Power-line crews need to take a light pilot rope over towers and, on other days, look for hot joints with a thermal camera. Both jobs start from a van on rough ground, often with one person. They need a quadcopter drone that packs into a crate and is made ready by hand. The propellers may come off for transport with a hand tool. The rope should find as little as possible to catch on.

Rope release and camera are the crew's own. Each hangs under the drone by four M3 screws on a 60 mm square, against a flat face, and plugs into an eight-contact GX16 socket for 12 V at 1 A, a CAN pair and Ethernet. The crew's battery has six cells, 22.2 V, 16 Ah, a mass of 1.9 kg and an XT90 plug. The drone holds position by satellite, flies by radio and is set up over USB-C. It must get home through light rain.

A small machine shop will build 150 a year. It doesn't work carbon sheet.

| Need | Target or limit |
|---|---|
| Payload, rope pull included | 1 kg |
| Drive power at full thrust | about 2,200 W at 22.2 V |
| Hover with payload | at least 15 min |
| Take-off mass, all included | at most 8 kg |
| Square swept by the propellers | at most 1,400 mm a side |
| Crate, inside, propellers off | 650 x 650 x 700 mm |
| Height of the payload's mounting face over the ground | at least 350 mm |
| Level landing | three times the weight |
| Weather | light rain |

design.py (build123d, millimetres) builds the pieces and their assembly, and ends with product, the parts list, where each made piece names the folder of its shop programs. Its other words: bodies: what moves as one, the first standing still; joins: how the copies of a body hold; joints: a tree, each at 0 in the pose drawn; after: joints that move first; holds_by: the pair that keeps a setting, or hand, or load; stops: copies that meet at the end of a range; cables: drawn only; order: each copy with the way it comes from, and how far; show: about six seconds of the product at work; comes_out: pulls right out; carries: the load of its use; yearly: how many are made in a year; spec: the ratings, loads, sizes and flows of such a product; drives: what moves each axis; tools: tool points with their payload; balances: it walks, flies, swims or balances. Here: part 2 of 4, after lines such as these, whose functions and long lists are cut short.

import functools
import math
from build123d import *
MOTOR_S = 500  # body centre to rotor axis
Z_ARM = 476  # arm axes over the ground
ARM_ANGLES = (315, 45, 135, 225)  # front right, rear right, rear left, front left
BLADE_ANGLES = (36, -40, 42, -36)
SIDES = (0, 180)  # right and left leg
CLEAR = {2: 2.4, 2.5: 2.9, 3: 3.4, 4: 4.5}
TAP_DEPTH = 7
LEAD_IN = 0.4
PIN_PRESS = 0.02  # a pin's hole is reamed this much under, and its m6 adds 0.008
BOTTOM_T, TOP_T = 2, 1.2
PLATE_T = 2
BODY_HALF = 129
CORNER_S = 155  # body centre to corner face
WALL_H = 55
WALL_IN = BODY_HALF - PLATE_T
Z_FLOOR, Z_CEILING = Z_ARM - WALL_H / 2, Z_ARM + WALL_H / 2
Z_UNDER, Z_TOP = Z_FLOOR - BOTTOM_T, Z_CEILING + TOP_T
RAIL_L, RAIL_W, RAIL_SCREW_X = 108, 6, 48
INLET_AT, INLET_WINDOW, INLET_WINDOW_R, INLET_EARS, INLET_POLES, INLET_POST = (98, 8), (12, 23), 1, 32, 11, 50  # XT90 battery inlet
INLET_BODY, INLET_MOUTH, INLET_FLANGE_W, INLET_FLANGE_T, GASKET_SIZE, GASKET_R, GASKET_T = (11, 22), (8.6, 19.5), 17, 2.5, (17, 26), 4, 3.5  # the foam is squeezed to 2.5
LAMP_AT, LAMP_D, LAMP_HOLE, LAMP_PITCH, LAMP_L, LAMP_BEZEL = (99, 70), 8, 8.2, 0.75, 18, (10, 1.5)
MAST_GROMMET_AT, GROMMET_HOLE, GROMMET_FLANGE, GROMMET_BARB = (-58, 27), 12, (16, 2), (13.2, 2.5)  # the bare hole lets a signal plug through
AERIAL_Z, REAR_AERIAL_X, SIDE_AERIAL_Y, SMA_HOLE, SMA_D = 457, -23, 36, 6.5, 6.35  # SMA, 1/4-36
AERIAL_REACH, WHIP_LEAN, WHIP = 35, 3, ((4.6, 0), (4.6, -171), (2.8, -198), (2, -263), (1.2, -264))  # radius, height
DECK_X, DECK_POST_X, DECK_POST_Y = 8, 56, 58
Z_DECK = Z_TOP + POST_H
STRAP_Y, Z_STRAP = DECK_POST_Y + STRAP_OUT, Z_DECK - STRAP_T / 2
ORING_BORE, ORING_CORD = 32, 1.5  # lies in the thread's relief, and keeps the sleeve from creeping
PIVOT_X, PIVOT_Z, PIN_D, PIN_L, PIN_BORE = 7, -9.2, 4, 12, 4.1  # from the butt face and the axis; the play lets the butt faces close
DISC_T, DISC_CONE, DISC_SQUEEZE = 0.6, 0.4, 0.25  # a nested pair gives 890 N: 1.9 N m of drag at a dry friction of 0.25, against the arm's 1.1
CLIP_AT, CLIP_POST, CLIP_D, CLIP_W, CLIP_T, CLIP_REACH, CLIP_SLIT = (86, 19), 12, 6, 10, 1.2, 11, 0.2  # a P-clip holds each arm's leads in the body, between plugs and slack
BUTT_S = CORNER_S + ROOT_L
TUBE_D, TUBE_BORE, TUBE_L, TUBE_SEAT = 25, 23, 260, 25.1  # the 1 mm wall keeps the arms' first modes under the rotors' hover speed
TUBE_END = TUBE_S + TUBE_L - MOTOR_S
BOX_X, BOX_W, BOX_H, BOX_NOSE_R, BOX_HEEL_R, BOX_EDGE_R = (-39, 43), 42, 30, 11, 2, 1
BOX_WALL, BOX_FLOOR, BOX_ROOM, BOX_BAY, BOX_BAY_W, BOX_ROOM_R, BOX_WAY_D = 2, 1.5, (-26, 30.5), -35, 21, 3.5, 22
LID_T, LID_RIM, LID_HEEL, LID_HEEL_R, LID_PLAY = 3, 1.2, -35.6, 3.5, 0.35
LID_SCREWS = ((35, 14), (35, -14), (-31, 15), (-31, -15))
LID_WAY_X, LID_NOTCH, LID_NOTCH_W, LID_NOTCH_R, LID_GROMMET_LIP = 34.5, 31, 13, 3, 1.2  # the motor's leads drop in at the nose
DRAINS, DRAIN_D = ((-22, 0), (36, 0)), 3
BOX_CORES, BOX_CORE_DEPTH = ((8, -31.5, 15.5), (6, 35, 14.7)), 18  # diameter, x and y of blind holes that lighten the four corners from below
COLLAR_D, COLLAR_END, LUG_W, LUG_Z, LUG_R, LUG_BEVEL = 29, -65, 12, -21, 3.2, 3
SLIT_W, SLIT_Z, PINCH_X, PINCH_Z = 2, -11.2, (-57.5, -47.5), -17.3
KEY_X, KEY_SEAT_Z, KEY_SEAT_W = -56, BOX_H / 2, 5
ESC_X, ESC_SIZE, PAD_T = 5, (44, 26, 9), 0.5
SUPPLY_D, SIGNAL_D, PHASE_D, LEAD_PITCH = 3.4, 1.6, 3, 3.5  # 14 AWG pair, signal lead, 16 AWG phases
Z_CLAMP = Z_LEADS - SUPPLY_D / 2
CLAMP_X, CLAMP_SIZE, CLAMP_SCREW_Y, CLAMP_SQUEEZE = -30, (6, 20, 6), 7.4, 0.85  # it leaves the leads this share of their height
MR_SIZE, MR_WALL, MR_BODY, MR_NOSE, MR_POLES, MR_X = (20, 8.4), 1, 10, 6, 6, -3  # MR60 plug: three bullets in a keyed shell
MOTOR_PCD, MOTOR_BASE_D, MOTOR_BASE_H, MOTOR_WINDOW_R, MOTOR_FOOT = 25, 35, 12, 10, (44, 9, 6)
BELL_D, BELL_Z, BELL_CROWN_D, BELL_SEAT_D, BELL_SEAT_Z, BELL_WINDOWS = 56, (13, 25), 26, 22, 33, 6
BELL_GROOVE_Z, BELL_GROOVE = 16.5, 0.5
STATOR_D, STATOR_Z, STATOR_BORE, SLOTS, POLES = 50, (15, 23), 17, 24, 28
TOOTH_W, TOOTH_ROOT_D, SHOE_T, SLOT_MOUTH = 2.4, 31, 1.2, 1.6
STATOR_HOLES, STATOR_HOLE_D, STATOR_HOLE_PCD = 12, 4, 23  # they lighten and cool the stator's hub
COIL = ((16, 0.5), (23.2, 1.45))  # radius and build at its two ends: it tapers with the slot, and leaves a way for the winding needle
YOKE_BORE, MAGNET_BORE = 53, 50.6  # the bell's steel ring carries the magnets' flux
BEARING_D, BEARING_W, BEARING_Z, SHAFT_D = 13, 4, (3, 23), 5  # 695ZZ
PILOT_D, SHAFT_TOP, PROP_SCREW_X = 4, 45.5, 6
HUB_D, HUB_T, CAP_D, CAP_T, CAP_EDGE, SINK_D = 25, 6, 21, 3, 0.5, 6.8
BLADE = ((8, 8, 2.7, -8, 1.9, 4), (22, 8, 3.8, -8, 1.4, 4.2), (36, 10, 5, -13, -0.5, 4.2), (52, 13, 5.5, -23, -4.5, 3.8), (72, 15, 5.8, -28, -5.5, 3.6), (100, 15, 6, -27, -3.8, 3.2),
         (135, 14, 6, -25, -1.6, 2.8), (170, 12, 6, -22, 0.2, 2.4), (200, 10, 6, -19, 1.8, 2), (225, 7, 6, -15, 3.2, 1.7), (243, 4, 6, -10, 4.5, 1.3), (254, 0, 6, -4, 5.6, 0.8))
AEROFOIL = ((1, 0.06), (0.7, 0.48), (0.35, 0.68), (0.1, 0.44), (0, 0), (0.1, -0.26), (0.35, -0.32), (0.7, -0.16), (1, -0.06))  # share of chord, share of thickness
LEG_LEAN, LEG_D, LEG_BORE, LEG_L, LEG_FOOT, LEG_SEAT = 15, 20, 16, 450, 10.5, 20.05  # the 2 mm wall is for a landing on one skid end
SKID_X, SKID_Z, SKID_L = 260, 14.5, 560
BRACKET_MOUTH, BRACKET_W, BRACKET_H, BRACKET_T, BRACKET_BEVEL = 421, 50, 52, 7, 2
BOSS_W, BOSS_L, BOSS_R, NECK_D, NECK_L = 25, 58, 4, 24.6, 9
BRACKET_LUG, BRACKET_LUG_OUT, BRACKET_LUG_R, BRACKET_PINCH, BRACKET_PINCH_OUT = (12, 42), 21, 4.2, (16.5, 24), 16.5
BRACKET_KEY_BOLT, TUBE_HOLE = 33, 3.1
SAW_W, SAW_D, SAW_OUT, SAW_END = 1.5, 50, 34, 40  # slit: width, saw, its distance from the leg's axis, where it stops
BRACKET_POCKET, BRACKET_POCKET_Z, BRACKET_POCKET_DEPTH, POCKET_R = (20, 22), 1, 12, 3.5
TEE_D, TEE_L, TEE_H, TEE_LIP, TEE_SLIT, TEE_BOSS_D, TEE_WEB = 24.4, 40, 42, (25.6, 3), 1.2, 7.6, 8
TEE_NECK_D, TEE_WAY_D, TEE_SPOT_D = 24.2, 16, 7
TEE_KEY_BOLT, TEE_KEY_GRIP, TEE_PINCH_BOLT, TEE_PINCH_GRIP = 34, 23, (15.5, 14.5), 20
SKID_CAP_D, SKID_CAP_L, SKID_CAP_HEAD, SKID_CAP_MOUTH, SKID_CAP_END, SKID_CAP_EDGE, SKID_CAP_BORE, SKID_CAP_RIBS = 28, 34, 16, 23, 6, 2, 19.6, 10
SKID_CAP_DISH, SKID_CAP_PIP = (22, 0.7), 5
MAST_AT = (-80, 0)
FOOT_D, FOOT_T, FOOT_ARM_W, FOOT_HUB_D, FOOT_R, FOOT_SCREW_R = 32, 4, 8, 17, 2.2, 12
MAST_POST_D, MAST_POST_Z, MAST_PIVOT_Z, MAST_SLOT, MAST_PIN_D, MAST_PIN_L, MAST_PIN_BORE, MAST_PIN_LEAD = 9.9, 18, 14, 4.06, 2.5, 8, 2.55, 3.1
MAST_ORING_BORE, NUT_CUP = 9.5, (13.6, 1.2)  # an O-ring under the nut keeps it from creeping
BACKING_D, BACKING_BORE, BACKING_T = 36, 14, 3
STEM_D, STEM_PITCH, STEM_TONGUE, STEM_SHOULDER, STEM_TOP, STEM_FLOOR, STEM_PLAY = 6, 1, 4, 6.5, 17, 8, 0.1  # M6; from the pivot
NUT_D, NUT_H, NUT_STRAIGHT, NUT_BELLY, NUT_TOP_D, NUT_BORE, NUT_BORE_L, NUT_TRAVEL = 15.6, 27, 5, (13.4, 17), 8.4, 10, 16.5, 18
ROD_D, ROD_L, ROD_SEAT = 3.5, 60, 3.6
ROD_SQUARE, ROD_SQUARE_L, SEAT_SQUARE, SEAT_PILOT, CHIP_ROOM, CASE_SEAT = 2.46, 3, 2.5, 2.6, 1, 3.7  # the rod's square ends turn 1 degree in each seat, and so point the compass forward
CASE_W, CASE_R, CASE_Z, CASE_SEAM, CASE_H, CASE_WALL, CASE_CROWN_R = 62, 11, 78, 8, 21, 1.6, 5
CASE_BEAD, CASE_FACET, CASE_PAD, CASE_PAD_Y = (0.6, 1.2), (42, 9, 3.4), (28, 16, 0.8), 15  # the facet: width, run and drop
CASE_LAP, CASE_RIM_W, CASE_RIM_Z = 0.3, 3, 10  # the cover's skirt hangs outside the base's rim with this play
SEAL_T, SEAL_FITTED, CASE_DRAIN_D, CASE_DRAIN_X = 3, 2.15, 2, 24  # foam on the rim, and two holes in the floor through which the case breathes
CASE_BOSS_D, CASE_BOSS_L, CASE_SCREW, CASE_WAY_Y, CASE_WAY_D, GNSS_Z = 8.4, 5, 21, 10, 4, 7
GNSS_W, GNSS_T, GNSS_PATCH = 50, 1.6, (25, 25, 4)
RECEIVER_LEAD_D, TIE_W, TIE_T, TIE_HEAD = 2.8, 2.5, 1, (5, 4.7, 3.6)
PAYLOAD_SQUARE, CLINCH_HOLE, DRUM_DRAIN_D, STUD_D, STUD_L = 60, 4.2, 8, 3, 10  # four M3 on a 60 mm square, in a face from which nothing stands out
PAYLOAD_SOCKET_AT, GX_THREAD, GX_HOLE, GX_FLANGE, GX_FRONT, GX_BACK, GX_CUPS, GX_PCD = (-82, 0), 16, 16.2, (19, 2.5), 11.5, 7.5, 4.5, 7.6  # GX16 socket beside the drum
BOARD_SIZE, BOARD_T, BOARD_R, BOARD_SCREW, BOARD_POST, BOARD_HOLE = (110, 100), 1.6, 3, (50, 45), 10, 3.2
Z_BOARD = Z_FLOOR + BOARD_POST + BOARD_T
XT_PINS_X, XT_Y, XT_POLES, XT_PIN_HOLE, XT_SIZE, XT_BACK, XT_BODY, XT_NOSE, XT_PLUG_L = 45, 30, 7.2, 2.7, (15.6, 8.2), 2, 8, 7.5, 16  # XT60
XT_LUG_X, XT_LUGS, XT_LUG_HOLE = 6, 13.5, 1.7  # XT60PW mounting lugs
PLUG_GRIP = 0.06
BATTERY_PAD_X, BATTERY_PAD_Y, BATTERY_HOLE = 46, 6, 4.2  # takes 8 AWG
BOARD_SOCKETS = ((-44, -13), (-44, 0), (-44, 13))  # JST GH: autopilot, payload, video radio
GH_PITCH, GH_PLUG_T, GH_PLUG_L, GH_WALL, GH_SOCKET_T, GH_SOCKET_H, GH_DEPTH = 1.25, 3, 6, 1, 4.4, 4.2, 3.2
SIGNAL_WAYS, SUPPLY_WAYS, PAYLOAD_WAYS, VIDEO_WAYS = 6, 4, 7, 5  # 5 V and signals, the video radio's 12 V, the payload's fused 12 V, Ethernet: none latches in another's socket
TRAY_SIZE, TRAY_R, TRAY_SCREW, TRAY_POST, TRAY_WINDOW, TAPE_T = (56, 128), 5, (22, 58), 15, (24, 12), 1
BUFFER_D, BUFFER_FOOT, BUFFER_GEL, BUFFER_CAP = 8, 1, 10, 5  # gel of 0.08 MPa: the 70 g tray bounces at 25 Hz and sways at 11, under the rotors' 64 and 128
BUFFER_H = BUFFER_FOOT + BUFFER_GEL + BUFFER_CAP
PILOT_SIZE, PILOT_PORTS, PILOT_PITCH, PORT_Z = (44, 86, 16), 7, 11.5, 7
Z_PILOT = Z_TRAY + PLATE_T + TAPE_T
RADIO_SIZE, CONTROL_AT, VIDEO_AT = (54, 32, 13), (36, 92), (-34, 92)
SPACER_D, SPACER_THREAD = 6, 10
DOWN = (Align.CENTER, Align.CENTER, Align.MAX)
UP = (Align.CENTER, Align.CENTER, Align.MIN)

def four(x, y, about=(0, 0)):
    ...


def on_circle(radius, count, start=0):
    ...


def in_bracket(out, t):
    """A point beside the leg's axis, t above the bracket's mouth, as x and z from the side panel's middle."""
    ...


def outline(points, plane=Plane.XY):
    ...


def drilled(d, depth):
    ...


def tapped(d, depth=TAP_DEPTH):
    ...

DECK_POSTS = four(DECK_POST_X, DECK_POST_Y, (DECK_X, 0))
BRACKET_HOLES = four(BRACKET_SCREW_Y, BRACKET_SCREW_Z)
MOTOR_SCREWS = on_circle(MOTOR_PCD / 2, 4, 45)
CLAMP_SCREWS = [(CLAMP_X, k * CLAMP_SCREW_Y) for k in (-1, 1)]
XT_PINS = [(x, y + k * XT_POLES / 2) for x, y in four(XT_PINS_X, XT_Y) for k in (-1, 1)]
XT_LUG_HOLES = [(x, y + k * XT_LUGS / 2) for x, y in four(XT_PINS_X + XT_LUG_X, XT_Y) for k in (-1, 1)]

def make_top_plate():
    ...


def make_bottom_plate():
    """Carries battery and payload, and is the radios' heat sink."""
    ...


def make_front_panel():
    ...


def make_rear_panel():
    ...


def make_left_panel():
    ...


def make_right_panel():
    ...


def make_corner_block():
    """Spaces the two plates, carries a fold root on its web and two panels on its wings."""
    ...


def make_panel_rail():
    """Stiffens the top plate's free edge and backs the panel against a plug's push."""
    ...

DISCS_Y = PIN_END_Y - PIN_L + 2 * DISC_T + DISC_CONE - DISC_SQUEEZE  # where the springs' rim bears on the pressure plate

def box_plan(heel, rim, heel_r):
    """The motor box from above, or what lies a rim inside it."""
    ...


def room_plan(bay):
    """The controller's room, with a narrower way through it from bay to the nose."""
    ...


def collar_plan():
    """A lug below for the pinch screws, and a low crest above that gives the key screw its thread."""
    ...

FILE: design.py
def make_motor_box():
    with BuildPart() as box:
        extrude(box_plan(COLLAR_END, 0, BOX_HEEL_R), BOX_H / 2, both=True)
        fillet(box.edges().filter_by(Plane.XY), BOX_EDGE_R)
        extrude(box_plan(BOX_X[0], 0, BOX_HEEL_R), BOX_H / 2, both=True, mode=Mode.INTERSECT)
        extrude(Plane.YZ.offset(COLLAR_END) * collar_plan(), BOX_X[0] - COLLAR_END, dir=(1, 0, 0))
        chamfer(box.edges().group_by(Axis.Z)[0].sort_by(Axis.X)[0], LUG_BEVEL)
        extrude(Plane.XY.offset(BOX_H / 2) * box_plan(LID_HEEL, LID_RIM, LID_HEEL_R), -LID_T, mode=Mode.SUBTRACT)
        extrude(Plane.XY.offset(BOX_H / 2) * room_plan(BOX_BAY), Z_CLAMP - BOX_H / 2, mode=Mode.SUBTRACT)
        extrude(Plane.XY.offset(BOX_H / 2) * room_plan(BOX_ROOM[0]), BOX_FLOOR - BOX_H, mode=Mode.SUBTRACT)
        with Locations(*[(x, y, Z_CLAMP) for x, y in CLAMP_SCREWS]):
            drilled(2.5, BOX_H)
        with Locations(*DRAINS):
            drilled(DRAIN_D, BOX_H)
        for d, x, y in BOX_CORES:
            with Locations(*[(x, k * y, BOX_CORE_DEPTH - BOX_H / 2) for k in (-1, 1)]):
                drilled(d, BOX_CORE_DEPTH)
        with Locations(Plane((COLLAR_END, 0, 0), z_dir=(-1, 0, 0))):
            drilled(TUBE_SEAT, TUBE_END - COLLAR_END)
            drilled(BOX_WAY_D, BOX_BAY + 1 - COLLAR_END)
            Cone(TUBE_SEAT / 2 - LEAD_IN, TUBE_SEAT / 2 + LEAD_IN, 2 * LEAD_IN, align=DOWN, mode=Mode.SUBTRACT)
        with BuildSketch(Plane.XY.offset(SLIT_Z)):  # a T-shaped slit lets the collar close
            with Locations((BOX_X[0], 0)):
                Rectangle(BOX_X[0] - COLLAR_END, SLIT_W, align=(Align.MAX, Align.CENTER))
                Rectangle(SLIT_W, COLLAR_D, align=(Align.MAX, Align.CENTER))
        extrude(amount=LUG_Z, mode=Mode.SUBTRACT)
        with Locations(*[Plane((x, -LUG_W / 2, PINCH_Z), z_dir=(0, -1, 0)) for x in PINCH_X]):
            drilled(2.5, LUG_W)
            drilled(CLEAR[2.5], LUG_W / 2)
        with Locations((KEY_X, 0, KEY_SEAT_Z)):  # a screw through collar and tube keeps the motor upright
            drilled(2.5, COLLAR_D / 4)
        with Locations(*[(x, y, BOX_H / 2 - LID_T) for x, y in LID_SCREWS]):
            tapped(2.5, TAP_DEPTH - 1)
    return box.part


def lid_plan():
    return box_plan(LID_HEEL + LID_PLAY, LID_RIM + LID_PLAY, LID_HEEL_R)


def lid_notch_plan(lip=0):
    """Open toward the nose, so that the motor comes off with its plug on."""
    with BuildSketch() as plan:
        with Locations((LID_NOTCH - lip, 0)):
            RectangleRounded(BOX_W, LID_NOTCH_W + 2 * lip, LID_NOTCH_R + lip, align=(Align.MIN, Align.CENTER))
    return plan.sketch


def make_box_lid():
    with BuildPart() as lid:
        extrude(lid_plan(), LID_T)
        with Locations(*LID_SCREWS):
            Hole(CLEAR[2.5] / 2)
        with Locations(*MOTOR_SCREWS):
            Hole(CLEAR[3] / 2)
        extrude(lid_notch_plan(), LID_T, mode=Mode.SUBTRACT)
    return lid.part


def make_lid_grommet():
    """It slides into the lid's notch, the box's wall keeps it there, and each phase lead fills a way of its own."""
    with BuildPart() as grommet:
        extrude(lid_notch_plan(), LID_T)
        for z in (-LID_GROMMET_LIP, LID_T):
            extrude(Plane.XY.offset(z) * lid_notch_plan(LID_GROMMET_LIP), LID_GROMMET_LIP)
        split(bisect_by=Plane.YZ.offset(BOX_X[1] - BOX_WALL), keep=Keep.BOTTOM)
        with Locations((LID_WAY_X, 0)), GridLocations(0, LEAD_PITCH, 1, 3):
            Hole(PHASE_D / 2)
    return grommet.part


def make_lead_clamp():
    """Screwed down on a step in the motor box, it squeezes the arm's three leads, and takes the fold's pull off their solder."""
    width, length, height = CLAMP_SIZE
    with BuildPart() as clamp:
        with BuildSketch():
            SlotOverall(length, width, rotation=90)
        extrude(amount=height)
        Box(width, 2 * LEAD_PITCH, CLAMP_SQUEEZE * SIGNAL_D, align=UP, mode=Mode.SUBTRACT)
        with GridLocations(0, 2 * LEAD_PITCH, 1, 2):
            Box(width, SUPPLY_D, CLAMP_SQUEEZE * SUPPLY_D, align=UP, mode=Mode.SUBTRACT)
        with GridLocations(0, 2 * CLAMP_SCREW_Y, 1, 2):
            Hole(2.7 / 2)
    return clamp.part


def make_propeller_cap():
    with BuildPart() as cap:
        Cylinder(CAP_D / 2, CAP_T, align=UP)
        chamfer(cap.edges().sort_by(Axis.Z)[-1], CAP_EDGE)
        Hole((PILOT_D + 0.1) / 2)
        with Locations((0, PROP_SCREW_X, CAP_T), (0, -PROP_SCREW_X, CAP_T)):
            CounterSinkHole(CLEAR[3] / 2, SINK_D / 2, counter_sink_angle=90)
    return cap.part


def blade_section(r, y0, z0, y1, z1, thick, hand):
    chord = Vector(0, hand * (y1 - y0), z1 - z0)
    up = Vector(0, -hand * (z0 - z1), y0 - y1).normalized()
    points = [Vector(r, hand * y0, z0) + chord * c + up * (t * thick) for c, t in AEROFOIL]
    return Face(Wire([Edge.make_spline(points, parameters=list(range(len(points)))), Edge.make_line(points[-1], points[0])]))


def make_propeller(hand):
    with BuildPart() as blade:
        loft([blade_section(*row, hand) for row in BLADE])
    with BuildPart() as propeller:
        Cylinder(HUB_D / 2, HUB_T, align=UP)
        with PolarLocations(0, 2):
            add(blade.part)
        Hole((PILOT_D + 0.05) / 2)
        with Locations((0, PROP_SCREW_X), (0, -PROP_SCREW_X)):
            Hole(3.1 / 2)
    return propeller.part


# ======== Motor, bought as a unit

def make_motor_base():
    with BuildPart() as base:
        with BuildSketch():
            for angle in (-45, 45):
                SlotOverall(*MOTOR_FOOT[:2], rotation=angle)
        extrude(amount=MOTOR_FOOT[2])
        chamfer(base.edges().group_by(Axis.Z)[-1], 1.5)
        Cylinder(MOTOR_BASE_D / 2, MOTOR_BASE_H, align=UP)
        with BuildSketch(Plane.XY.offset(2)):  # air and leads enter between the four legs
            with PolarLocations(MOTOR_WINDOW_R + 7, 4):
                RectangleRounded(14, 11, 2)
        extrude(amount=MOTOR_BASE_H - 3.5, mode=Mode.SUBTRACT)
        Cylinder(STATOR_BORE / 2, BEARING_Z[1] + BEARING_W, align=UP)
        Hole(BEARING_D / 2 - 1)
        Cylinder(BEARING_D / 2, BEARING_Z[0] + BEARING_W, align=UP, mode=Mode.SUBTRACT)
        with Locations((0, 0, BEARING_Z[1])):
            Cylinder(BEARING_D / 2, BEARING_W, align=UP, mode=Mode.SUBTRACT)
        with Locations(*MOTOR_SCREWS):
            Cylinder(3 / 2, TAP_DEPTH, align=UP, mode=Mode.SUBTRACT)
    return base.part


def make_motor_stator():
    with BuildPart() as stator:
        with BuildSketch(Plane.XY.offset(STATOR_Z[0])):
            Circle(STATOR_D / 2)
            Circle(STATOR_D / 2 - SHOE_T, mode=Mode.SUBTRACT)
            with PolarLocations(STATOR_D / 2, SLOTS, 180 / SLOTS):
                Rectangle(3 * SHOE_T, SLOT_MOUTH, mode=Mode.SUBTRACT)
            with PolarLocations(0, SLOTS):
                Rectangle((STATOR_D - SHOE_T) / 2, TOOTH_W, align=(Align.MIN, Align.CENTER))
            Circle(TOOTH_ROOT_D / 2)
            Circle(STATOR_BORE / 2, mode=Mode.SUBTRACT)
            with PolarLocations(STATOR_HOLE_PCD / 2, STATOR_HOLES):
                Circle(STATOR_HOLE_D / 2, mode=Mode.SUBTRACT)
        extrude(amount=STATOR_Z[1] - STATOR_Z[0])
    return stator.part


def make_motor_winding():
    middle, stack = sum(STATOR_Z) / 2, STATOR_Z[1] - STATOR_Z[0]
    with BuildPart() as coil:
        for radius, build in COIL:
            with BuildSketch(Plane.YZ.offset(radius)):
                with Locations((0, middle)):
                    RectangleRounded(TOOTH_W + 2 * build, stack + 2 * build, build)
        loft(ruled=True)
        with Locations((0, 0, middle)):
            Box(STATOR_D, TOOTH_W, stack, mode=Mode.SUBTRACT)
    with BuildPart() as winding:
        with BuildSketch(Plane.XY.offset(STATOR_Z[0] - 0.3)):  # the wires that join the coils
            Circle(COIL[0][0] + 1)
            Circle(COIL[0][0] - 1, mode=Mode.SUBTRACT)
        extrude(amount=-1)
        with PolarLocations(0, SLOTS):
            add(coil.part)
    return winding.part


def make_motor_bearing():
    with BuildPart() as bearing:
        Cylinder(BEARING_D / 2, BEARING_W, align=UP)
        Hole(SHAFT_D / 2 + 0.02)
    return bearing.part


def make_motor_bell():
    rim, top, hub = BELL_D / 2, BELL_SEAT_Z - 1, BEARING_Z[1] + BEARING_W + 0.3
    with BuildPart() as bell:
        revolve(outline([(YOKE_BORE / 2, BELL_Z[0]), (rim - 0.5, BELL_Z[0]), (rim, BELL_Z[0] + 0.5), (rim, BELL_Z[1]), (BELL_CROWN_D / 2 + 4, top), (BELL_SEAT_D / 2, top), (BELL_SEAT_D / 2, BELL_SEAT_Z),
                         (SHAFT_D / 2, BELL_SEAT_Z), (SHAFT_D / 2, hub), (BELL_SEAT_D / 2 - 2, hub), (BELL_SEAT_D / 2, top - 1.5), (BELL_CROWN_D / 2 + 3.5, top - 1.5), (YOKE_BORE / 2, BELL_Z[1] - 1)], Plane.XZ), Axis.Z)
        with Locations((0, 0, BELL_GROOVE_Z)):
            Torus(rim, BELL_GROOVE, mode=Mode.SUBTRACT)
        with BuildSketch(Plane.XY.offset(BELL_Z[1] + 0.3)) as windows:
            with PolarLocations(0, BELL_WINDOWS):
                add(outline([(17, -5.5), (28, -11.5), (28, 11.5), (17, 5.5)]))
            fillet(windows.vertices(), 1.5)
        extrude(amount=BELL_SEAT_Z, mode=Mode.SUBTRACT)
        with Locations((0, PROP_SCREW_X), (0, -PROP_SCREW_X)):
            Hole(3 / 2)
    return bell.part


def make_motor_magnets():
    with BuildPart() as magnets:
        with BuildSketch(Plane.XY.offset(STATOR_Z[0])):
            Circle(YOKE_BORE / 2)
            Circle(MAGNET_BORE / 2, mode=Mode.SUBTRACT)
            with PolarLocations(MAGNET_BORE / 2, POLES):
                Rectangle(2, 1.5, mode=Mode.SUBTRACT)
        extrude(amount=STATOR_Z[1] - STATOR_Z[0])
    return magnets.part


def make_motor_shaft():
    with BuildPart() as shaft:
        with Locations((0, 0, BELL_SEAT_Z)):
            Cylinder(SHAFT_D / 2, BELL_SEAT_Z - 1, align=DOWN)
            Cylinder(PILOT_D / 2, SHAFT_TOP - BELL_SEAT_Z, align=UP)
        chamfer(shaft.edges().sort_by(Axis.Z)[-1], LEAD_IN)
        with Locations((0, 0, BEARING_Z[0] - 0.1)):
            Cylinder(SHAFT_D / 2 + 1.5, 0.7, align=DOWN)  # its circlip
    return shaft.part


# ======== Landing gear

LEG_FRAME = Plane((in_bracket(0, 0)[0], 0, in_bracket(0, 0)[1]), x_dir=(math.cos(math.radians(LEG_LEAN)), 0, math.sin(math.radians(LEG_LEAN))), z_dir=(-math.sin(math.radians(LEG_LEAN)), 0, math.cos(math.radians(LEG_LEAN))))
LEG_DEPTH = LEG_FOOT + LEG_L - BRACKET_MOUTH
BOSS_MEETS_WALL = in_bracket(-BOSS_W / 2, 0)[0] / math.sin(math.radians(LEG_LEAN))
BOSS_OUTLINE = [in_bracket(-BOSS_W / 2, 0), in_bracket(BOSS_W / 2, 0), in_bracket(BOSS_W / 2, BOSS_L), (BRACKET_T, BRACKET_H / 2), (0, BRACKET_H / 2), in_bracket(-BOSS_W / 2, BOSS_MEETS_WALL)]
WING_OUTLINE = [(BRACKET_T, -BRACKET_H / 2), (BRACKET_T, BRACKET_H / 2 - BRACKET_BEVEL), (BRACKET_T - BRACKET_BEVEL, BRACKET_H / 2), (0, BRACKET_H / 2), BOSS_OUTLINE[-1],
                ((BOSS_OUTLINE[-1][1] + BRACKET_H / 2) * math.tan(math.radians(LEG_LEAN)), -BRACKET_H / 2)]


def lug_plan():
    """The boss from the side, with its pinch lug."""
    lug = [in_bracket(out, t) for out, t in ((BOSS_W / 2, BRACKET_LUG[0]), (BRACKET_LUG_OUT, BRACKET_LUG[0]), (BRACKET_LUG_OUT, BRACKET_LUG[1]), (BOSS_W / 2, BRACKET_LUG[1]))]
    with BuildSketch() as plan:
        add(outline(BOSS_OUTLINE[:2] + lug + BOSS_OUTLINE[2:]))
        for points, radius in (((lug[0], lug[3]), BRACKET_LUG_R), (lug[1:3], 2)):
            fillet([plan.vertices().sort_by_distance(p)[0] for p in points], radius)
    return plan.sketch


def make_leg_bracket():
    with BuildPart() as bracket:
        extrude(outline(BOSS_OUTLINE, Plane.XZ), BOSS_W / 2, both=True)
        with BuildSketch(LEG_FRAME):  # rounds the boss's two outer edges
            with Locations((BOSS_W / 2, 0)):
                Rectangle(2 * BOSS_R, 2 * BOSS_W)
            RectangleRounded(BOSS_W, BOSS_W, BOSS_R, mode=Mode.SUBTRACT)
        extrude(amount=2 * BOSS_L, mode=Mode.SUBTRACT)
        extrude(outline(WING_OUTLINE, Plane.XZ), BRACKET_W / 2, both=True)
        extrude(Plane.XZ * lug_plan(), LUG_W / 2, both=True)
        with BuildSketch(LEG_FRAME):
            Circle(BOSS_W)
            Circle(NECK_D / 2, mode=Mode.SUBTRACT)
        extrude(amount=NECK_L, mode=Mode.SUBTRACT)
        with Locations(LEG_FRAME):
            Cylinder(LEG_SEAT / 2, LEG_DEPTH, align=UP, mode=Mode.SUBTRACT)
            Cone(LEG_SEAT / 2 + LEAD_IN, LEG_SEAT / 2, LEAD_IN, align=UP, mode=Mode.SUBTRACT)
        with BuildSketch(Plane.XZ):
            SlotCenterPoint(in_bracket(SAW_OUT, 0), in_bracket(SAW_OUT, SAW_END), SAW_D)
        extrude(amount=SAW_W / 2, both=True, mode=Mode.SUBTRACT)
        with Locations(Plane.XZ.offset(LUG_W / 2)), Locations(*[in_bracket(BRACKET_PINCH_OUT, t) for t in BRACKET_PINCH]):
            drilled(3, LUG_W)
            drilled(CLEAR[3], LUG_W / 2)
        with Locations(Plane.XZ), Locations(in_bracket(0, BRACKET_KEY_BOLT)):  # a bolt through boss and leg keeps the skid fore and aft
            Hole(CLEAR[3] / 2)
        with Locations(Plane.YZ.offset(BRACKET_T)), Locations(*BRACKET_HOLES):
            drilled(CLEAR[4], BRACKET_T)
        with BuildSketch(Plane.YZ):
            with Locations((0, BRACKET_POCKET_Z)):
                RectangleRounded(*BRACKET_POCKET, POCKET_R)
        extrude(amount=BRACKET_POCKET_DEPTH, mode=Mode.SUBTRACT)
    return bracket.part


TEE_PINCH_BOLTS = [(k * TEE_PINCH_BOLT[0], TEE_PINCH_BOLT[1]) for k in (-1, 1)]
TEE_SHOULDER = TEE_PINCH_BOLT[1] + 2
TEE_WEB_OUTLINE = [(-TEE_L / 2, 0), (TEE_L / 2, 0), (TEE_L / 2, TEE_SHOULDER), (LEG_D / 2, TEE_KEY_BOLT), (-LEG_D / 2, TEE_KEY_BOLT), (-TEE_L / 2, TEE_SHOULDER)]


def tee_ledge_plan():
    """The seat of the two pinch bolts, which fills the corners between skid and leg."""
    with BuildSketch() as plan:
        Rectangle(2 * TEE_PINCH_BOLT[0] + TEE_BOSS_D, TEE_PINCH_BOLT[1] + TEE_BOSS_D / 2, align=(Align.CENTER, Align.MIN))
        fillet(plan.vertices().group_by(Axis.Y)[-1], TEE_BOSS_D / 2)
    return plan.sketch


def make_tee():
    """Wraps the skid (y) and is slit from there up; two bolts close it on both tubes, and a third passes through the leg (z)."""
    with BuildPart() as tee:
        Cylinder(TEE_D / 2, TEE_L, rotation=(90, 0, 0))
        with Locations((0, 0, TEE_H)):
            Cylinder(TEE_NECK_D / 2, TEE_H, align=DOWN)
            Cylinder(TEE_LIP[0] / 2, TEE_LIP[1], align=DOWN)
        extrude(outline(TEE_WEB_OUTLINE, Plane.YZ), TEE_WEB / 2, both=True)
        extrude(Plane.YZ * tee_ledge_plan(), TEE_PINCH_GRIP / 2, both=True)
        with Locations(*[Plane((k * TEE_KEY_GRIP / 2, 0, TEE_KEY_BOLT), z_dir=(-k, 0, 0)) for k in (-1, 1)]):
            drilled(TEE_SPOT_D, TEE_WEB)
        with Locations(Plane.YZ), Locations((0, TEE_KEY_BOLT), *TEE_PINCH_BOLTS):
            Hole(CLEAR[3] / 2)
        Cylinder(LEG_SEAT / 2, TEE_L, rotation=(90, 0, 0), mode=Mode.SUBTRACT)
        with Locations((0, 0, LEG_FOOT)):
            Cylinder(LEG_SEAT / 2, TEE_H, align=UP, mode=Mode.SUBTRACT)
            Cylinder(TEE_WAY_D / 2, LEG_FOOT, align=DOWN, mode=Mode.SUBTRACT)
        with Locations((0, 0, TEE_H), Plane((0, TEE_L / 2, 0), z_dir=(0, 1, 0))):
            Cone(LEG_SEAT / 2, LEG_SEAT / 2 + LEAD_IN, LEAD_IN, align=DOWN, mode=Mode.SUBTRACT)
        Box(TEE_SLIT, TEE_L, TEE_H, align=UP, mode=Mode.SUBTRACT)
    return tee.part


def make_skid_cap():
    r, bore, pip, rim, dish = SKID_CAP_D / 2, SKID_CAP_BORE / 2, SKID_CAP_PIP / 2, SKID_CAP_DISH[0] / 2, SKID_CAP_DISH[1]
    end = [(0, dish), (pip / 2, 0), (pip - dish, 0), (pip, dish), (rim - dish, dish), (rim, 0)]
    with BuildPart() as cap:
        revolve(outline([*end, (r - SKID_CAP_EDGE, 0), (r, SKID_CAP_EDGE), (r, SKID_CAP_HEAD), (SKID_CAP_MOUTH / 2, SKID_CAP_L), (bore + 0.6, SKID_CAP_L),
                         (bore, SKID_CAP_L - 1.5), (bore, SKID_CAP_END), (0, SKID_CAP_END)], Plane.XZ), Axis.Z)
        with BuildSketch(Plane.XY.offset(SKID_CAP_EDGE)):
            with PolarLocations(SKID_Z - 1.5, SKID_CAP_RIBS, 90):
                Circle(1.5)
        extrude(amount=SKID_CAP_HEAD / 3)
    return cap.part

# ======== Receiver mast

MAST_SLOT_Z, STEM_SQUARE_END = MAST_PIVOT_Z - STEM_D / 2 - STEM_PLAY, STEM_FLOOR - 2 * STEM_PLAY
FOOT_PROFILE = [(MAST_POST_D / 2 - LEAD_IN, MAST_POST_Z), (MAST_POST_D / 2, MAST_POST_Z - LEAD_IN), (MAST_POST_D / 2, FOOT_T)]


def foot_plan():
    with BuildSketch() as plan:
        Circle(FOOT_HUB_D / 2)
        for angle in (0, 90):
            SlotOverall(FOOT_D, FOOT_ARM_W, rotation=angle)
        fillet([v for v in plan.vertices() if abs(math.hypot(v.X, v.Y) - FOOT_HUB_D / 2) < 0.01], FOOT_R)
    return plan.sketch


def make_mast_foot():
    with BuildPart() as foot:
        extrude(foot_plan(), FOOT_T)
        revolve(outline([(0, MAST_POST_Z), *FOOT_PROFILE, (0, FOOT_T)], Plane.XZ), Axis.Z)
        with Locations((0, 0, MAST_SLOT_Z)):
            Box(FOOT_D, MAST_SLOT, MAST_POST_Z, align=UP, mode=Mode.SUBTRACT)
        with Locations(*[(0, k * (MAST_PIN_L + MAST_SLOT) / 2, MAST_SLOT_Z) for k in (-1, 1)]):  # two flats, with which the pin is pressed flush
            Box(FOOT_D, MAST_SLOT, MAST_POST_Z, align=UP, mode=Mode.SUBTRACT)
        with Locations(Plane.XZ.offset(MAST_PIN_L / 2)), Locations((0, MAST_PIVOT_Z)):
            CounterSinkHole((MAST_PIN_D - PIN_PRESS) / 2, MAST_PIN_LEAD / 2, counter_sink_angle=90)
        with Locations(*on_circle(FOOT_SCREW_R, 4)):
            Hole(CLEAR[2.5] / 2)
    return foot.part


def make_mast_backing():
    """Takes the foot's screws under the top plate, and spreads a knock on the mast."""
    with BuildPart() as backing:
        Cylinder(BACKING_D / 2, BACKING_T, align=UP)
        Hole(BACKING_BORE / 2)
        with PolarLocations(FOOT_SCREW_R, 4):
            Hole(2.5 / 2)
    return backing.part


def rod_seat(d, depth, square_depth):
    """Round where the rod's shoulder stands."""
    drilled(d, depth)
    Box(SEAT_SQUARE, SEAT_SQUARE, square_depth, align=DOWN, mode=Mode.SUBTRACT)


def make_mast_stem():
    """Its heel is square on one side and round on the other: it stands against the slot's floor, and folds outward only."""
    with BuildPart() as stem:
        with Locations((0, 0, STEM_TOP)):
            Cylinder(STEM_D / 2, STEM_TOP + STEM_D / 2, align=DOWN)
        chamfer(stem.edges().sort_by(Axis.Z)[-1], STEM_PITCH * 0.6)
        with Locations((0, 0, STEM_TOP)):
            rod_seat(ROD_SEAT, STEM_TOP - STEM_FLOOR - ROD_SQUARE_L, STEM_TOP - STEM_SQUARE_END)
            drilled(SEAT_PILOT, STEM_TOP - STEM_SQUARE_END + CHIP_ROOM)
        with Locations(*[(0, k * (STEM_TONGUE + STEM_D) / 2, STEM_SHOULDER) for k in (-1, 1)]):
            Box(2 * STEM_D, STEM_D, STEM_TOP, align=DOWN, mode=Mode.SUBTRACT)
        with BuildSketch(Plane.XZ):
            Rectangle(STEM_D, STEM_D, align=(Align.MAX, Align.MAX))
            Circle(STEM_D / 2, mode=Mode.SUBTRACT)
        extrude(amount=STEM_D, both=True, mode=Mode.SUBTRACT)
        with Locations(Plane.XZ):
            Hole(MAST_PIN_BORE / 2)
    return stem.part


def make_mast_nut():
    """Screwed down the stem, it slides over the foot's post and seats on the foot."""
    with BuildPart() as nut:
        with BuildSketch(Plane.XZ):
            with BuildLine():
                Polyline((NUT_TOP_D / 2, NUT_H), (0, NUT_H), (0, 0), (NUT_D / 2, 0), (NUT_D / 2, NUT_STRAIGHT))
                ThreePointArc((NUT_D / 2, NUT_STRAIGHT), (NUT_BELLY[0] / 2, NUT_BELLY[1]), (NUT_TOP_D / 2, NUT_H))
            make_face()
        revolve(axis=Axis.Z)
        Hole(STEM_D / 2)
        Cylinder(NUT_BORE / 2, NUT_BORE_L, align=UP, mode=Mode.SUBTRACT)
        Cylinder(NUT_CUP[0] / 2, NUT_CUP[1], align=UP, mode=Mode.SUBTRACT)
        with Locations((0, 0, NUT_CUP[1])):
            Cone(NUT_BORE / 2 + LEAD_IN, NUT_BORE / 2, LEAD_IN, align=UP, mode=Mode.SUBTRACT)
    return nut.part


def make_mast_rod():
    with BuildPart() as rod:
        Box(ROD_SQUARE, ROD_SQUARE, ROD_L, align=UP)
        chamfer(rod.edges().filter_by(Plane.XY), LEAD_IN)
        with Locations((0, 0, ROD_L / 2)):
            Cylinder(ROD_D / 2, ROD_L - 2 * ROD_SQUARE_L)
    return rod.part


RIM_OUT = CASE_WALL + CASE_LAP  # the base's rim, inward from the case's side
RIM_IN = RIM_OUT + CASE_RIM_W
Z_SKIRT = CASE_SEAM - CASE_BEAD[1]
Z_LEDGE, Z_SEAL = Z_SKIRT - CASE_LAP, CASE_RIM_Z + SEAL_FITTED
CASE_SHOULDER, CASE_BOSS_TOP = MAST_PIVOT_Z + STEM_FLOOR + ROD_L - ROD_SQUARE_L - CASE_Z, GNSS_Z - 1


def case_plan(inset, z=0):
    with BuildSketch(Plane.XY.offset(z)) as plan:
        RectangleRounded(CASE_W - 2 * inset, CASE_W - 2 * inset, CASE_R - inset)
    return plan.sketch


def make_receiver_base():
    """Its rim stands up inside the cover's skirt, higher than the board."""
    with BuildPart() as base:
        extrude(case_plan(0), Z_LEDGE)
        fillet(base.edges().group_by(Axis.Z)[0], 1.2)
        extrude(case_plan(RIM_OUT, Z_LEDGE), CASE_RIM_Z - Z_LEDGE)
        extrude(case_plan(CASE_WALL, CASE_WALL), Z_LEDGE - 2 * CASE_WALL, mode=Mode.SUBTRACT)
        extrude(case_plan(RIM_IN, CASE_WALL), CASE_RIM_Z, mode=Mode.SUBTRACT)
        with Locations((0, 0, -CASE_BOSS_L)):
            Cylinder(CASE_BOSS_D / 2, CASE_BOSS_L + CASE_BOSS_TOP, align=UP)
        with Locations(Plane((0, 0, -CASE_BOSS_L), x_dir=(1, 0, 0), z_dir=(0, 0, -1))):
            rod_seat(CASE_SEAT, CASE_BOSS_L + CASE_SHOULDER, CASE_BOSS_L + CASE_BOSS_TOP)
        with Locations(*four(CASE_SCREW, CASE_SCREW)):
            Cylinder(CASE_BOSS_D / 2, GNSS_Z, align=UP)
            Hole(2.6 / 2)
            Cylinder(5 / 2, GNSS_Z - 3, align=UP, mode=Mode.SUBTRACT)
        with Locations((0, CASE_WAY_Y)):
            Hole(CASE_WAY_D / 2)
        with GridLocations(2 * CASE_DRAIN_X, 0, 2, 1):
            Hole(CASE_DRAIN_D / 2)
    return base.part


def make_receiver_gasket():
    """Stuck on the base's rim; the four screws squeeze it by 28% before the cover's bosses meet the board."""
    with BuildPart() as gasket:
        extrude(case_plan(RIM_OUT), SEAL_T)
        extrude(case_plan(RIM_IN), SEAL_T, mode=Mode.SUBTRACT)
    return gasket.part


def facet(top):
    """Bevels the front edge of the cover, or of the room in it."""
    width, run, drop = CASE_FACET
    extrude(outline([(-CASE_W / 2, top - drop), (run - CASE_W / 2, top), (-CASE_W / 2, top)], Plane.YZ), width / 2 + CASE_H - top, both=True, mode=Mode.SUBTRACT)


def make_receiver_cover():
    """Built where it sits on the base: its skirt laps over the base's rim and ends in a drip bead, and a ledge inside it presses the gasket."""
    with BuildPart() as room:
        extrude(case_plan(CASE_WALL), Z_SEAL)
        extrude(case_plan(RIM_IN, Z_SEAL), CASE_WALL)
        extrude(case_plan(CASE_WALL, Z_SEAL + CASE_WALL), CASE_H - Z_SEAL - 2 * CASE_WALL)
        fillet(room.edges().group_by(Axis.Z)[-1], CASE_CROWN_R - CASE_WALL)
        facet(CASE_H - CASE_WALL)
    with BuildPart() as cover:
        extrude(case_plan(0, CASE_SEAM), CASE_H - CASE_SEAM)
        fillet(cover.edges().group_by(Axis.Z)[-1], CASE_CROWN_R)
        facet(CASE_H)
        with BuildSketch(Plane.XY.offset(CASE_H)):
            with Locations((0, CASE_PAD_Y)):
                RectangleRounded(*CASE_PAD[:2], 4)
        extrude(amount=CASE_PAD[2])
        extrude(case_plan(-CASE_BEAD[0], Z_SKIRT), CASE_BEAD[1])
        add(room.part, mode=Mode.SUBTRACT)
        with Locations(*[(x, y, GNSS_Z + GNSS_T) for x, y in four(CASE_SCREW, CASE_SCREW)]):
            Cylinder(3, CASE_H - GNSS_Z - GNSS_T - 1, align=UP)
            Cylinder(1.7 / 2, 7, align=UP, mode=Mode.SUBTRACT)
    return cover.part


def make_gnss_module():
    with BuildPart() as module:
        with BuildSketch():
            RectangleRounded(GNSS_W, GNSS_W, 5)
        extrude(amount=GNSS_T)
        with Locations(*four(CASE_SCREW, CASE_SCREW)):
            Hole(2.5 / 2)
        with Locations((0, 0, GNSS_T)):
            Box(*GNSS_PATCH, align=UP)
        with Locations((0, -14)):
            Box(16, 12, 2.4, align=DOWN)  # receiver chip under its can
    return module.part


def make_lead_tie():
    """Drawn tight on the receiver's lead inside the case, it takes a pull off the solder."""
    r = RECEIVER_LEAD_D / 2
    with BuildPart() as tie:
        with Locations((-r - TIE_T / 2, 0, -r - TIE_HEAD[2] / 2)):
            Box(*TIE_HEAD)
            fillet(tie.edges().filter_by(Axis.Z), TIE_HEAD[0] / 5)
            fillet(tie.faces().sort_by(Axis.Z)[0].edges(), TIE_T / 3)
            Box(TIE_T * 2, TIE_W + 0.6, TIE_HEAD[2], mode=Mode.SUBTRACT)
            Box(TIE_T, TIE_W, TIE_HEAD[2])  # the tail, cut flush
        with BuildSketch(Plane.XZ):
            Circle(r + TIE_T)
            Rectangle(r + TIE_T, r + TIE_T, align=Align.MAX)
            Circle(r, mode=Mode.SUBTRACT)
            Rectangle(r, r, align=Align.MAX, mode=Mode.SUBTRACT)
        extrude(amount=TIE_W / 2, both=True)
    return tie.part


def make_aerial():
    """A hinged whip on an SMA plug; x runs out from the panel's face, and the whip hangs from the knuckle."""
    with BuildPart() as aerial:
        revolve(outline([(4, SMA_D / 2), (4, 5), (18, 5), (19, 4.4), (AERIAL_REACH, 4.4), (AERIAL_REACH, 0), (9, 0), (9, SMA_D / 2)]), Axis.X)
        with Locations((AERIAL_REACH, 0, 0)):
            Cylinder(5, 9.6, rotation=(90, 0, 0))
        knuckle = Pos(AERIAL_REACH, 0, 0) * Rot(0, -WHIP_LEAN, 0)  # set by hand, and held by its own friction; drawn fixed
        revolve(knuckle * outline([(0, 0), *WHIP, (0, WHIP[-1][1])], Plane.XZ), Axis.Z.located(knuckle))
    return aerial.part


# ======== Electrics

def make_power_board():
    with BuildPart() as board:
        with BuildSketch():
            RectangleRounded(*BOARD_SIZE, BOARD_R)
        extrude(amount=BOARD_T)
        with Locations(*four(*BOARD_SCREW)):
            Hole(BOARD_HOLE / 2)
        with Locations(*XT_PINS):
            Hole(XT_PIN_HOLE / 2)
        with Locations(*XT_LUG_HOLES):
            Hole(XT_LUG_HOLE / 2)
        with Locations((BATTERY_PAD_X, -BATTERY_PAD_Y), (BATTERY_PAD_X, BATTERY_PAD_Y)):
            Hole(BATTERY_HOLE / 2)
    return board.part


def make_autopilot_tray():
    with BuildPart() as tray:
        with BuildSketch():
            RectangleRounded(*TRAY_SIZE, TRAY_R)
            with GridLocations(0, 2 * TRAY_SCREW[1] - TRAY_WINDOW[1], 1, 2):
                SlotOverall(*TRAY_WINDOW, mode=Mode.SUBTRACT)
        extrude(amount=PLATE_T)
        with Locations(*four(*TRAY_SCREW)):
            Hole(CLEAR[3] / 2)
    return tray.part


def make_block(length, width, height, radius=2):
    """A cased module, or the pad that it is stuck down with."""
    with BuildPart() as block:
        with BuildSketch():
            RectangleRounded(length, width, radius)
        extrude(amount=height)
    return block.part


def port(x, y, z, way):
    """The mouth of a socket in an upright face; its plug goes in along -z."""
    return Plane((x, y, z), x_dir=(-way[1], way[0], 0), z_dir=(*way, 0)).location


def pilot_port(side, row):
    return port(side * PILOT_SIZE[0] / 2, (row - (PILOT_PORTS - 1) / 2) * PILOT_PITCH, PORT_Z, (side, 0))


RADIO_PORTS = {ways: port(x, -RADIO_SIZE[1] / 2, PORT_Z, (0, -1)) for ways, x in ((SUPPLY_WAYS, -21), (VIDEO_WAYS, 0), (SIGNAL_WAYS, 21))}
PHASE_PORT = port(MR_X, 0, ESC_SIZE[2] + MR_SIZE[1] / 2, (1, 0))
PLUG_TAIL = GH_PLUG_L - GH_DEPTH


def gh_width(ways):
    return (ways + 1) * GH_PITCH


def gh_mouth(ways):
    Box(gh_width(ways), GH_PLUG_T, GH_DEPTH, align=DOWN, mode=Mode.SUBTRACT)


def mr_nose(grip=0):
    return xt_plan(MR_SIZE[0] - 2 * MR_WALL + grip, MR_SIZE[1] - 2 * MR_WALL + grip)


def make_speed_controller():
    """Potted, with its supply and signal leads soldered in at the inner end; the motor plugs in on top, where fingers reach."""
    with BuildPart() as controller:
        add(make_block(*ESC_SIZE))
        with Locations(PHASE_PORT):
            Box(*MR_SIZE, MR_BODY, align=DOWN)
        extrude(PHASE_PORT * mr_nose(), -MR_NOSE, mode=Mode.SUBTRACT)
    return controller.part


def make_bullet_plug():
    with BuildPart() as plug:
        extrude(xt_plan(MR_SIZE[0], MR_SIZE[1] - 0.4), MR_BODY)
        extrude(mr_nose(PLUG_GRIP), -MR_NOSE)
    return plug.part


def make_autopilot():
    with BuildPart() as pilot:
        add(make_block(*PILOT_SIZE, 3))
        chamfer(pilot.edges().group_by(Axis.Z)[-1], 1.5)
        with Locations(*[pilot_port(side, row) for side in (-1, 1) for row in range(PILOT_PORTS)]):
            gh_mouth(SIGNAL_WAYS)
    return pilot.part


def make_radio(*ports):
    length, width, height = RADIO_SIZE
    with BuildPart() as radio:
        add(make_block(length, width, height, 1))
        with Locations((0, 0, height)), GridLocations(5, 0, 9, 1):
            Box(2.5, width, 2, align=DOWN, mode=Mode.SUBTRACT)
        for ways in ports:
            with Locations(RADIO_PORTS[ways]):
                gh_mouth(ways)
        with Locations(Plane.YZ.offset(length / 2)), Locations((0, PORT_Z - 1)):
            Cylinder(2, 5, align=UP)  # MMCX aerial plug
    return radio.part


def make_gh_plug(ways):
    with BuildPart() as plug:
        with Locations((0, 0, -GH_DEPTH)):
            Box(gh_width(ways) + PLUG_GRIP, GH_PLUG_T + PLUG_GRIP, GH_PLUG_L, align=UP)
        with Locations((0, GH_PLUG_T / 2, 0.4)):
            Box(4, 1.6, 2, align=UP)  # latch, which is also its key
    return plug.part


def make_gh_socket(ways):
    with BuildPart() as socket:
        Box(gh_width(ways) + 2 * GH_WALL, GH_SOCKET_T, GH_SOCKET_H, align=UP)
        with Locations((0, 0, GH_SOCKET_H)):
            gh_mouth(ways)
    return socket.part


def xt_plan(width, height):
    """The keyed section of an XT plug: two corners are cut off, at its minus pole."""
    with BuildSketch() as plan:
        Rectangle(width, height)
        chamfer(plan.vertices().group_by(Axis.X)[-1], height * 0.3)
    return plan.sketch


def xt_plane(x):
    """Minus lies toward -y, and plus toward +y."""
    return Plane((x, 0, XT_SIZE[1] / 2), x_dir=(0, -1, 0), z_dir=(1, 0, 0))


def inlet_plan(width, length):
    """The XT90's key, with its minus end toward -y."""
    with BuildSketch() as plan:
        add(xt_plan(length, width), rotation=-90)
        fillet(plan.vertices(), INLET_WINDOW_R)
    return plan.sketch


def make_power_socket():
    with BuildPart() as socket:
        with Locations((-XT_BACK, 0, 0)):
            Box(XT_BACK + XT_BODY, *XT_SIZE, align=(Align.MIN, Align.CENTER, Align.MIN))
        extrude(xt_plane(XT_BODY) * xt_plan(XT_SIZE[0] - 2 + PLUG_GRIP, XT_SIZE[1] - 2 + PLUG_GRIP), XT_NOSE)
        with GridLocations(0, XT_POLES, 1, 2):
            Cylinder(XT_PIN_HOLE / 2 - 0.05, BOARD_T + 1, align=DOWN)
        with Locations((XT_LUG_X, 0)), GridLocations(0, XT_LUGS, 1, 2):
            Box(XT_LUG_HOLE - 0.3, 0.5, BOARD_T + 1, align=DOWN)
    return socket.part


def make_power_plug():
    with BuildPart() as plug:
        extrude(xt_plane(XT_BODY) * xt_plan(*XT_SIZE), XT_PLUG_L)
        extrude(xt_plane(XT_BODY) * xt_plan(XT_SIZE[0] - 2, XT_SIZE[1] - 2), XT_NOSE, mode=Mode.SUBTRACT)
    return plug.part


def make_battery_inlet():
    with BuildPart() as inlet:
        with BuildSketch():
            RectangleRounded(INLET_FLANGE_W, INLET_EARS + 12, 6)
        extrude(amount=INLET_FLANGE_T)
        extrude(Plane.XY.offset(-10) * inlet_plan(*INLET_BODY), 16.8)
        extrude(Plane.XY.offset(6.8) * inlet_plan(*INLET_MOUTH), -11, mode=Mode.SUBTRACT)
        with Locations((0, 0, -15)), GridLocations(0, INLET_POLES, 1, 2):
            Cylinder(4.5 / 2, 19, align=UP)
        with GridLocations(0, INLET_EARS, 1, 2):
            Hole(3.2 / 2)
    return inlet.part


def make_inlet_gasket():
    """Closes the gap round the inlet, between its flange and the top plate."""
    with BuildPart() as gasket:
        with BuildSketch():
            RectangleRounded(*GASKET_SIZE, GASKET_R)
            add(inlet_plan(*INLET_BODY), mode=Mode.SUBTRACT)
        extrude(amount=GASKET_T)
    return gasket.part


def make_panel_port(ears, mouth):
    """A USB-C socket (mouth: width and height) or the arming button (its diameter), screwed on behind the front panel."""
    with BuildPart() as unit:
        with BuildSketch():
            SlotCenterToCenter(ears, 7)
        extrude(amount=-4.5)
        Box(ears - 5, 6.5, 16, align=DOWN)
        with BuildSketch():
            if len(mouth) == 2:
                SlotOverall(mouth[0] - 0.6, mouth[1] - 0.6)
                SlotOverall(8.4, 2.6, mode=Mode.SUBTRACT)
                Rectangle(6.6, 0.7)
            else:
                Circle(mouth[0] / 2 - 0.25)
        extrude(amount=PLATE_T + 0.4)
        with GridLocations(ears, 0, 2, 1):
            drilled(2, 4.5)
    return unit.part


def make_status_lamp():
    with BuildPart() as lamp:
        Cylinder(LAMP_BEZEL[0] / 2, LAMP_BEZEL[1], align=UP)
        chamfer(lamp.edges().sort_by(Axis.Z)[-1], 1)
        Cylinder(LAMP_D / 2, LAMP_L, align=DOWN)
    return lamp.part


def make_sma_socket():
    with BuildPart() as socket:
        with BuildSketch(Plane.XY.offset(-PLATE_T)):
            RegularPolygon(4, 6, major_radius=False)
        extrude(amount=-2)
        with Locations((0, 0, 9)):
            Cylinder(SMA_D / 2, 9 + PLATE_T, align=DOWN)
            Cylinder(2, 20, align=DOWN)
    return socket.part


def make_payload_socket():
    """Eight contacts: two for 12 V, two for gimbal and release, four for the camera's Ethernet."""
    contacts = [(0, 0), *on_circle(GX_PCD / 2, 7)]
    with BuildPart() as socket:
        Cylinder(GX_FLANGE[0] / 2, GX_FLANGE[1], align=UP)
        with Locations((0, 0, -GX_FRONT)):
            Cylinder(GX_THREAD / 2, GX_FRONT + GX_BACK, align=UP)
            Cylinder(GX_THREAD / 2 - 1.4, 1, align=UP, mode=Mode.SUBTRACT)
            with Locations(*contacts):  # the live contacts lie deep in the insert
                Cylinder(0.6, 8, align=UP, mode=Mode.SUBTRACT)
        with Locations((0, 0, GX_BACK)), Locations(*contacts):
            Cylinder(0.5, GX_CUPS, align=UP)
    return socket.part


def make_grommet():
    """Split on one side: it is closed round the receiver's lead, which fills it, and pushed into the top plate."""
    with BuildPart() as grommet:
        with Locations((0, 0, TOP_T)):
            Cylinder(GROMMET_FLANGE[0] / 2, GROMMET_FLANGE[1], align=UP)
        fillet(grommet.edges().sort_by(Axis.Z)[-1], GROMMET_FLANGE[1] / 2)
        Cylinder(GROMMET_HOLE / 2, TOP_T, align=UP)
        Cone(GROMMET_HOLE / 2 - 1, GROMMET_BARB[0] / 2, GROMMET_BARB[1], align=DOWN)
        Hole(RECEIVER_LEAD_D / 2)
    return grommet.part


def make_buffer():
    """A column of gel between a foot with a stud and a tapped cap, each with flats for a spanner."""
    with BuildPart() as buffer:
        Cylinder(BUFFER_D / 2, BUFFER_H, align=UP)
        for z, height in ((0, BUFFER_FOOT), (BUFFER_H - BUFFER_CAP, BUFFER_CAP)):
            with BuildSketch(Plane.XY.offset(z)):
                RegularPolygon(BUFFER_D / 2 + 0.5, 6, major_radius=False)
            extrude(amount=height)
        Cylinder(3 / 2, 6, align=DOWN)
        with Locations((0, 0, BUFFER_H)):
            drilled(3, 4.8)
    return buffer.part


# ======== Standard parts

HEADS = {"ISO7380": {2.5: (4.7, 1.4, 1.5), 3: (5.7, 1.65, 2), 4: (7.6, 2.2, 2.5)}, "ISO4762": {2.5: (4.5, 2.5, 2), 3: (5.5, 3, 2.5)},
         "ISO7045": {2: (4, 1.6, 1.3), 2.2: (4.2, 1.8, 1.3)}, "ISO10642": {3: (6.72, 1.86, 2)}}  # head diameter, height, key


@functools.cache
def make_screw(standard, d, length):
    head, height, key = HEADS[standard][d]
    r = head / 2
    crown = {"ISO4762": [(r, 0), (r, height - 0.3), (r - 0.3, height)], "ISO10642": [(r, 0)]}.get(standard, [(r, 0), (r, 0.2 * height), (0.8 * r, 0.65 * height), (0.48 * r, height)])
    with BuildPart() as screw:
        revolve(outline([(0, -length), (d / 2 - 0.3, -length), (d / 2, 0.3 - length), (d / 2, -height if standard == "ISO10642" else 0), *crown, (0, crown[-1][1])], Plane.XZ), Axis.Z)
        with BuildSketch(Plane.XY.offset(crown[-1][1])):
            RegularPolygon(key / 2, 6, major_radius=False)
        extrude(amount=-0.6 * height, mode=Mode.SUBTRACT)
    return screw.part


def make_nut(d, across_flats, height, collar=0):
    with BuildPart() as nut:
        with BuildSketch():
            RegularPolygon(across_flats / 2, 6, major_radius=False)
        extrude(amount=height)
        if collar:
            Cylinder(across_flats / 2 - 0.2, height + collar, align=UP)
        Hole(d / 2)
    return nut.part


def make_ring(d, bore, height):
    """A washer or, without a bore, a dowel pin."""
    with BuildPart() as ring:
        Cylinder(d / 2, height, align=UP)
        if bore:
            Hole(bore / 2)
        else:
            chamfer(ring.edges().filter_by(GeomType.CIRCLE), d / 10)
    return ring.part


def spacer_threads(length):
    """From and to: a short spacer is tapped right through, and a long one from each end."""
    return [(0, length)] if length <= 2 * SPACER_THREAD else [(0, SPACER_THREAD), (length - SPACER_THREAD, length)]


def make_spacer(length):
    with BuildPart() as spacer:
        Cylinder(SPACER_D / 2, length, align=UP)
        for start, end in spacer_threads(length):
            with Locations((0, 0, end)):
                drilled(3, end - start)
    return spacer.part


def make_clinch_nut():
    with BuildPart() as nut:
        Cylinder(6.3 / 2, 1.5, align=UP)
        Cylinder(CLINCH_HOLE / 2 + 0.04, 0.9, align=DOWN)  # its knurl bites into the sheet
        Hole(3 / 2)
    return nut.part


def make_clinch_stud():
    with BuildPart() as stud:
        Cylinder(STUD_D / 2, STUD_L, align=UP)
        chamfer(stud.edges().sort_by(Axis.Z)[-1], 0.35)
    return stud.part


def make_o_ring(bore):
    with BuildPart() as ring:
        Torus((bore + ORING_CORD) / 2, ORING_CORD / 2)
    return ring.part


# ======== Places

FLIP, ALONG_X, ALONG_Y = Rot(180, 0, 0), Rot(0, 90, 0), Rot(-90, 0, 0)
ARMS = [Rot(0, 0, angle) * Pos(0, 0, Z_ARM) for angle in ARM_ANGLES]
ROOTS = [arm * Pos(CORNER_S, 0, 0) for arm in ARMS]
BUTTS = [arm * Pos(BUTT_S, 0, 0) for arm in ARMS]
PIVOTS = [butt * Pos(PIVOT_X, 0, PIVOT_Z) * ALONG_Y for butt in BUTTS]
DISCS = [Pos(0, 0, DISCS_Y - k * DISC_T) * FLIP for k in (0, 1)]
CLIPS = [Pos(x, y, Z_FLOOR + CLIP_POST) * Rot(0, 0, 0 if y > 0 else 180) for x, y in four(*CLIP_AT)]
BOXES = [arm * Pos(MOTOR_S, 0, 0) for arm in ARMS]
CONTROLLERS = [box * Pos(ESC_X, 0, BOX_FLOOR - BOX_H / 2 + PAD_T) for box in BOXES]
MOTORS = [box * Pos(0, 0, BOX_H / 2) for box in BOXES]
ROTORS = [motor * Rot(0, 0, blade - angle) for motor, blade, angle in zip(MOTORS, BLADE_ANGLES, ARM_ANGLES)]
FRONT, RIGHT, REAR, LEFT = WALLS = [Rot(0, 0, angle) * Pos(0, -WALL_IN, Z_ARM) * Rot(90, 0, 0) for angle in (0, 90, 180, 270)]
BRACKETS = [Rot(0, 0, side) * Pos(BODY_HALF, 0, Z_ARM) for side in SIDES]
SKIDS = [Rot(0, 0, side) * Pos(SKID_X, 0, SKID_Z) for side in SIDES]
LEGS = [skid * Rot(0, -LEG_LEAN, 0) for skid in SKIDS]
MAST = Pos(*MAST_AT, Z_TOP)
RECEIVER = MAST * Pos(0, 0, CASE_Z)
AERIALS = [Pos(BODY_HALF, SIDE_AERIAL_Y, AERIAL_Z), Pos(REAR_AERIAL_X, BODY_HALF, AERIAL_Z) * Rot(0, 0, 90)]
POWER_SOCKETS = [Pos(x, y, Z_BOARD) * Rot(0, 0, 0 if x > 0 else 180) for x, y in ((XT_PINS_X, -XT_Y), (XT_PINS_X, XT_Y), (-XT_PINS_X, XT_Y), (-XT_PINS_X, -XT_Y))]
SIGNAL_SOCKETS = [Pos(x, y, Z_BOARD) * Rot(0, 0, 90) for x, y in BOARD_SOCKETS]
PAYLOAD_PORT = Pos(*PAYLOAD_SOCKET_AT, Z_FLOOR)
DECK_RAILS = [Pos(DECK_X, -STRAP_Y, Z_DECK), Pos(DECK_X, STRAP_Y, Z_DECK) * Rot(0, 0, 180)]
RADIOS = [Pos(*at, Z_FLOOR + TAPE_T) for at in (CONTROL_AT, VIDEO_AT)]
PILOT = Pos(0, 0, Z_PILOT)
SIGNAL_PLUGS = {
    "motor 1": PILOT * pilot_port(1, 0), "arming": PILOT * pilot_port(1, 1), "lamp": PILOT * pilot_port(1, 4), "motor 2": PILOT * pilot_port(1, 5), "control": PILOT * pilot_port(1, 6),
    "motor 4": PILOT * pilot_port(-1, 0), "usb": PILOT * pilot_port(-1, 1), "power": PILOT * pilot_port(-1, 2), "payload": PILOT * pilot_port(-1, 3),
    "receiver": PILOT * pilot_port(-1, 4), "motor 3": PILOT * pilot_port(-1, 5), "video": PILOT * pilot_port(-1, 6),
    "5 V": SIGNAL_SOCKETS[0] * Pos(0, 0, GH_SOCKET_H), "control radio": RADIOS[0] * RADIO_PORTS[SIGNAL_WAYS], "video radio": RADIOS[1] * RADIO_PORTS[SIGNAL_WAYS]}
SUPPLY_PLUGS = {"video 12 V": SIGNAL_SOCKETS[2] * Pos(0, 0, GH_SOCKET_H), "video supply": RADIOS[1] * RADIO_PORTS[SUPPLY_WAYS]}
PLUGS = {**SIGNAL_PLUGS, "payload 12 V": SIGNAL_SOCKETS[1] * Pos(0, 0, GH_SOCKET_H), **SUPPLY_PLUGS, "camera": RADIOS[1] * RADIO_PORTS[VIDEO_WAYS]}


def at(points, z, turn=Location()):
    return [Pos(x, y, z) * turn for x, y in points]


def each(frames, *places):
    return [frame * place for frame in frames for place in places]


def copies(places, piece):
    return [place * piece for place in places]


if __name__ == "__main__":
    m3x6, m3x8, lock_nut, panel_nut = make_screw("ISO7380", 3, 6), make_screw("ISO7380", 3, 8), make_nut(3, 5.5, 2.4, 1.6), make_nut(SMA_D, 8, 2)
    assembly = Compound(children=[
        Pos(0, 0, Z_UNDER) * make_bottom_plate(),  # Bottom plate-1
        Pos(0, 0, Z_CEILING) * make_top_plate(),  # Top plate-1
        FRONT * make_front_panel(),  # Front panel-1
        RIGHT * make_right_panel(),  # Right panel-1
        REAR * make_rear_panel(),  # Rear panel-1
        LEFT * make_left_panel(),  # Left panel-1
        *copies(ROOTS, make_corner_block()),  # Corner block
        *copies(at(DECK_POSTS, Z_FLOOR), make_spacer(WALL_H)),  # Pillar
        *copies(at([(DECK_X, k * (WALL_IN - RAIL_W / 2)) for k in (-1, 1)], Z_CEILING - RAIL_W), make_panel_rail()),  # Panel rail
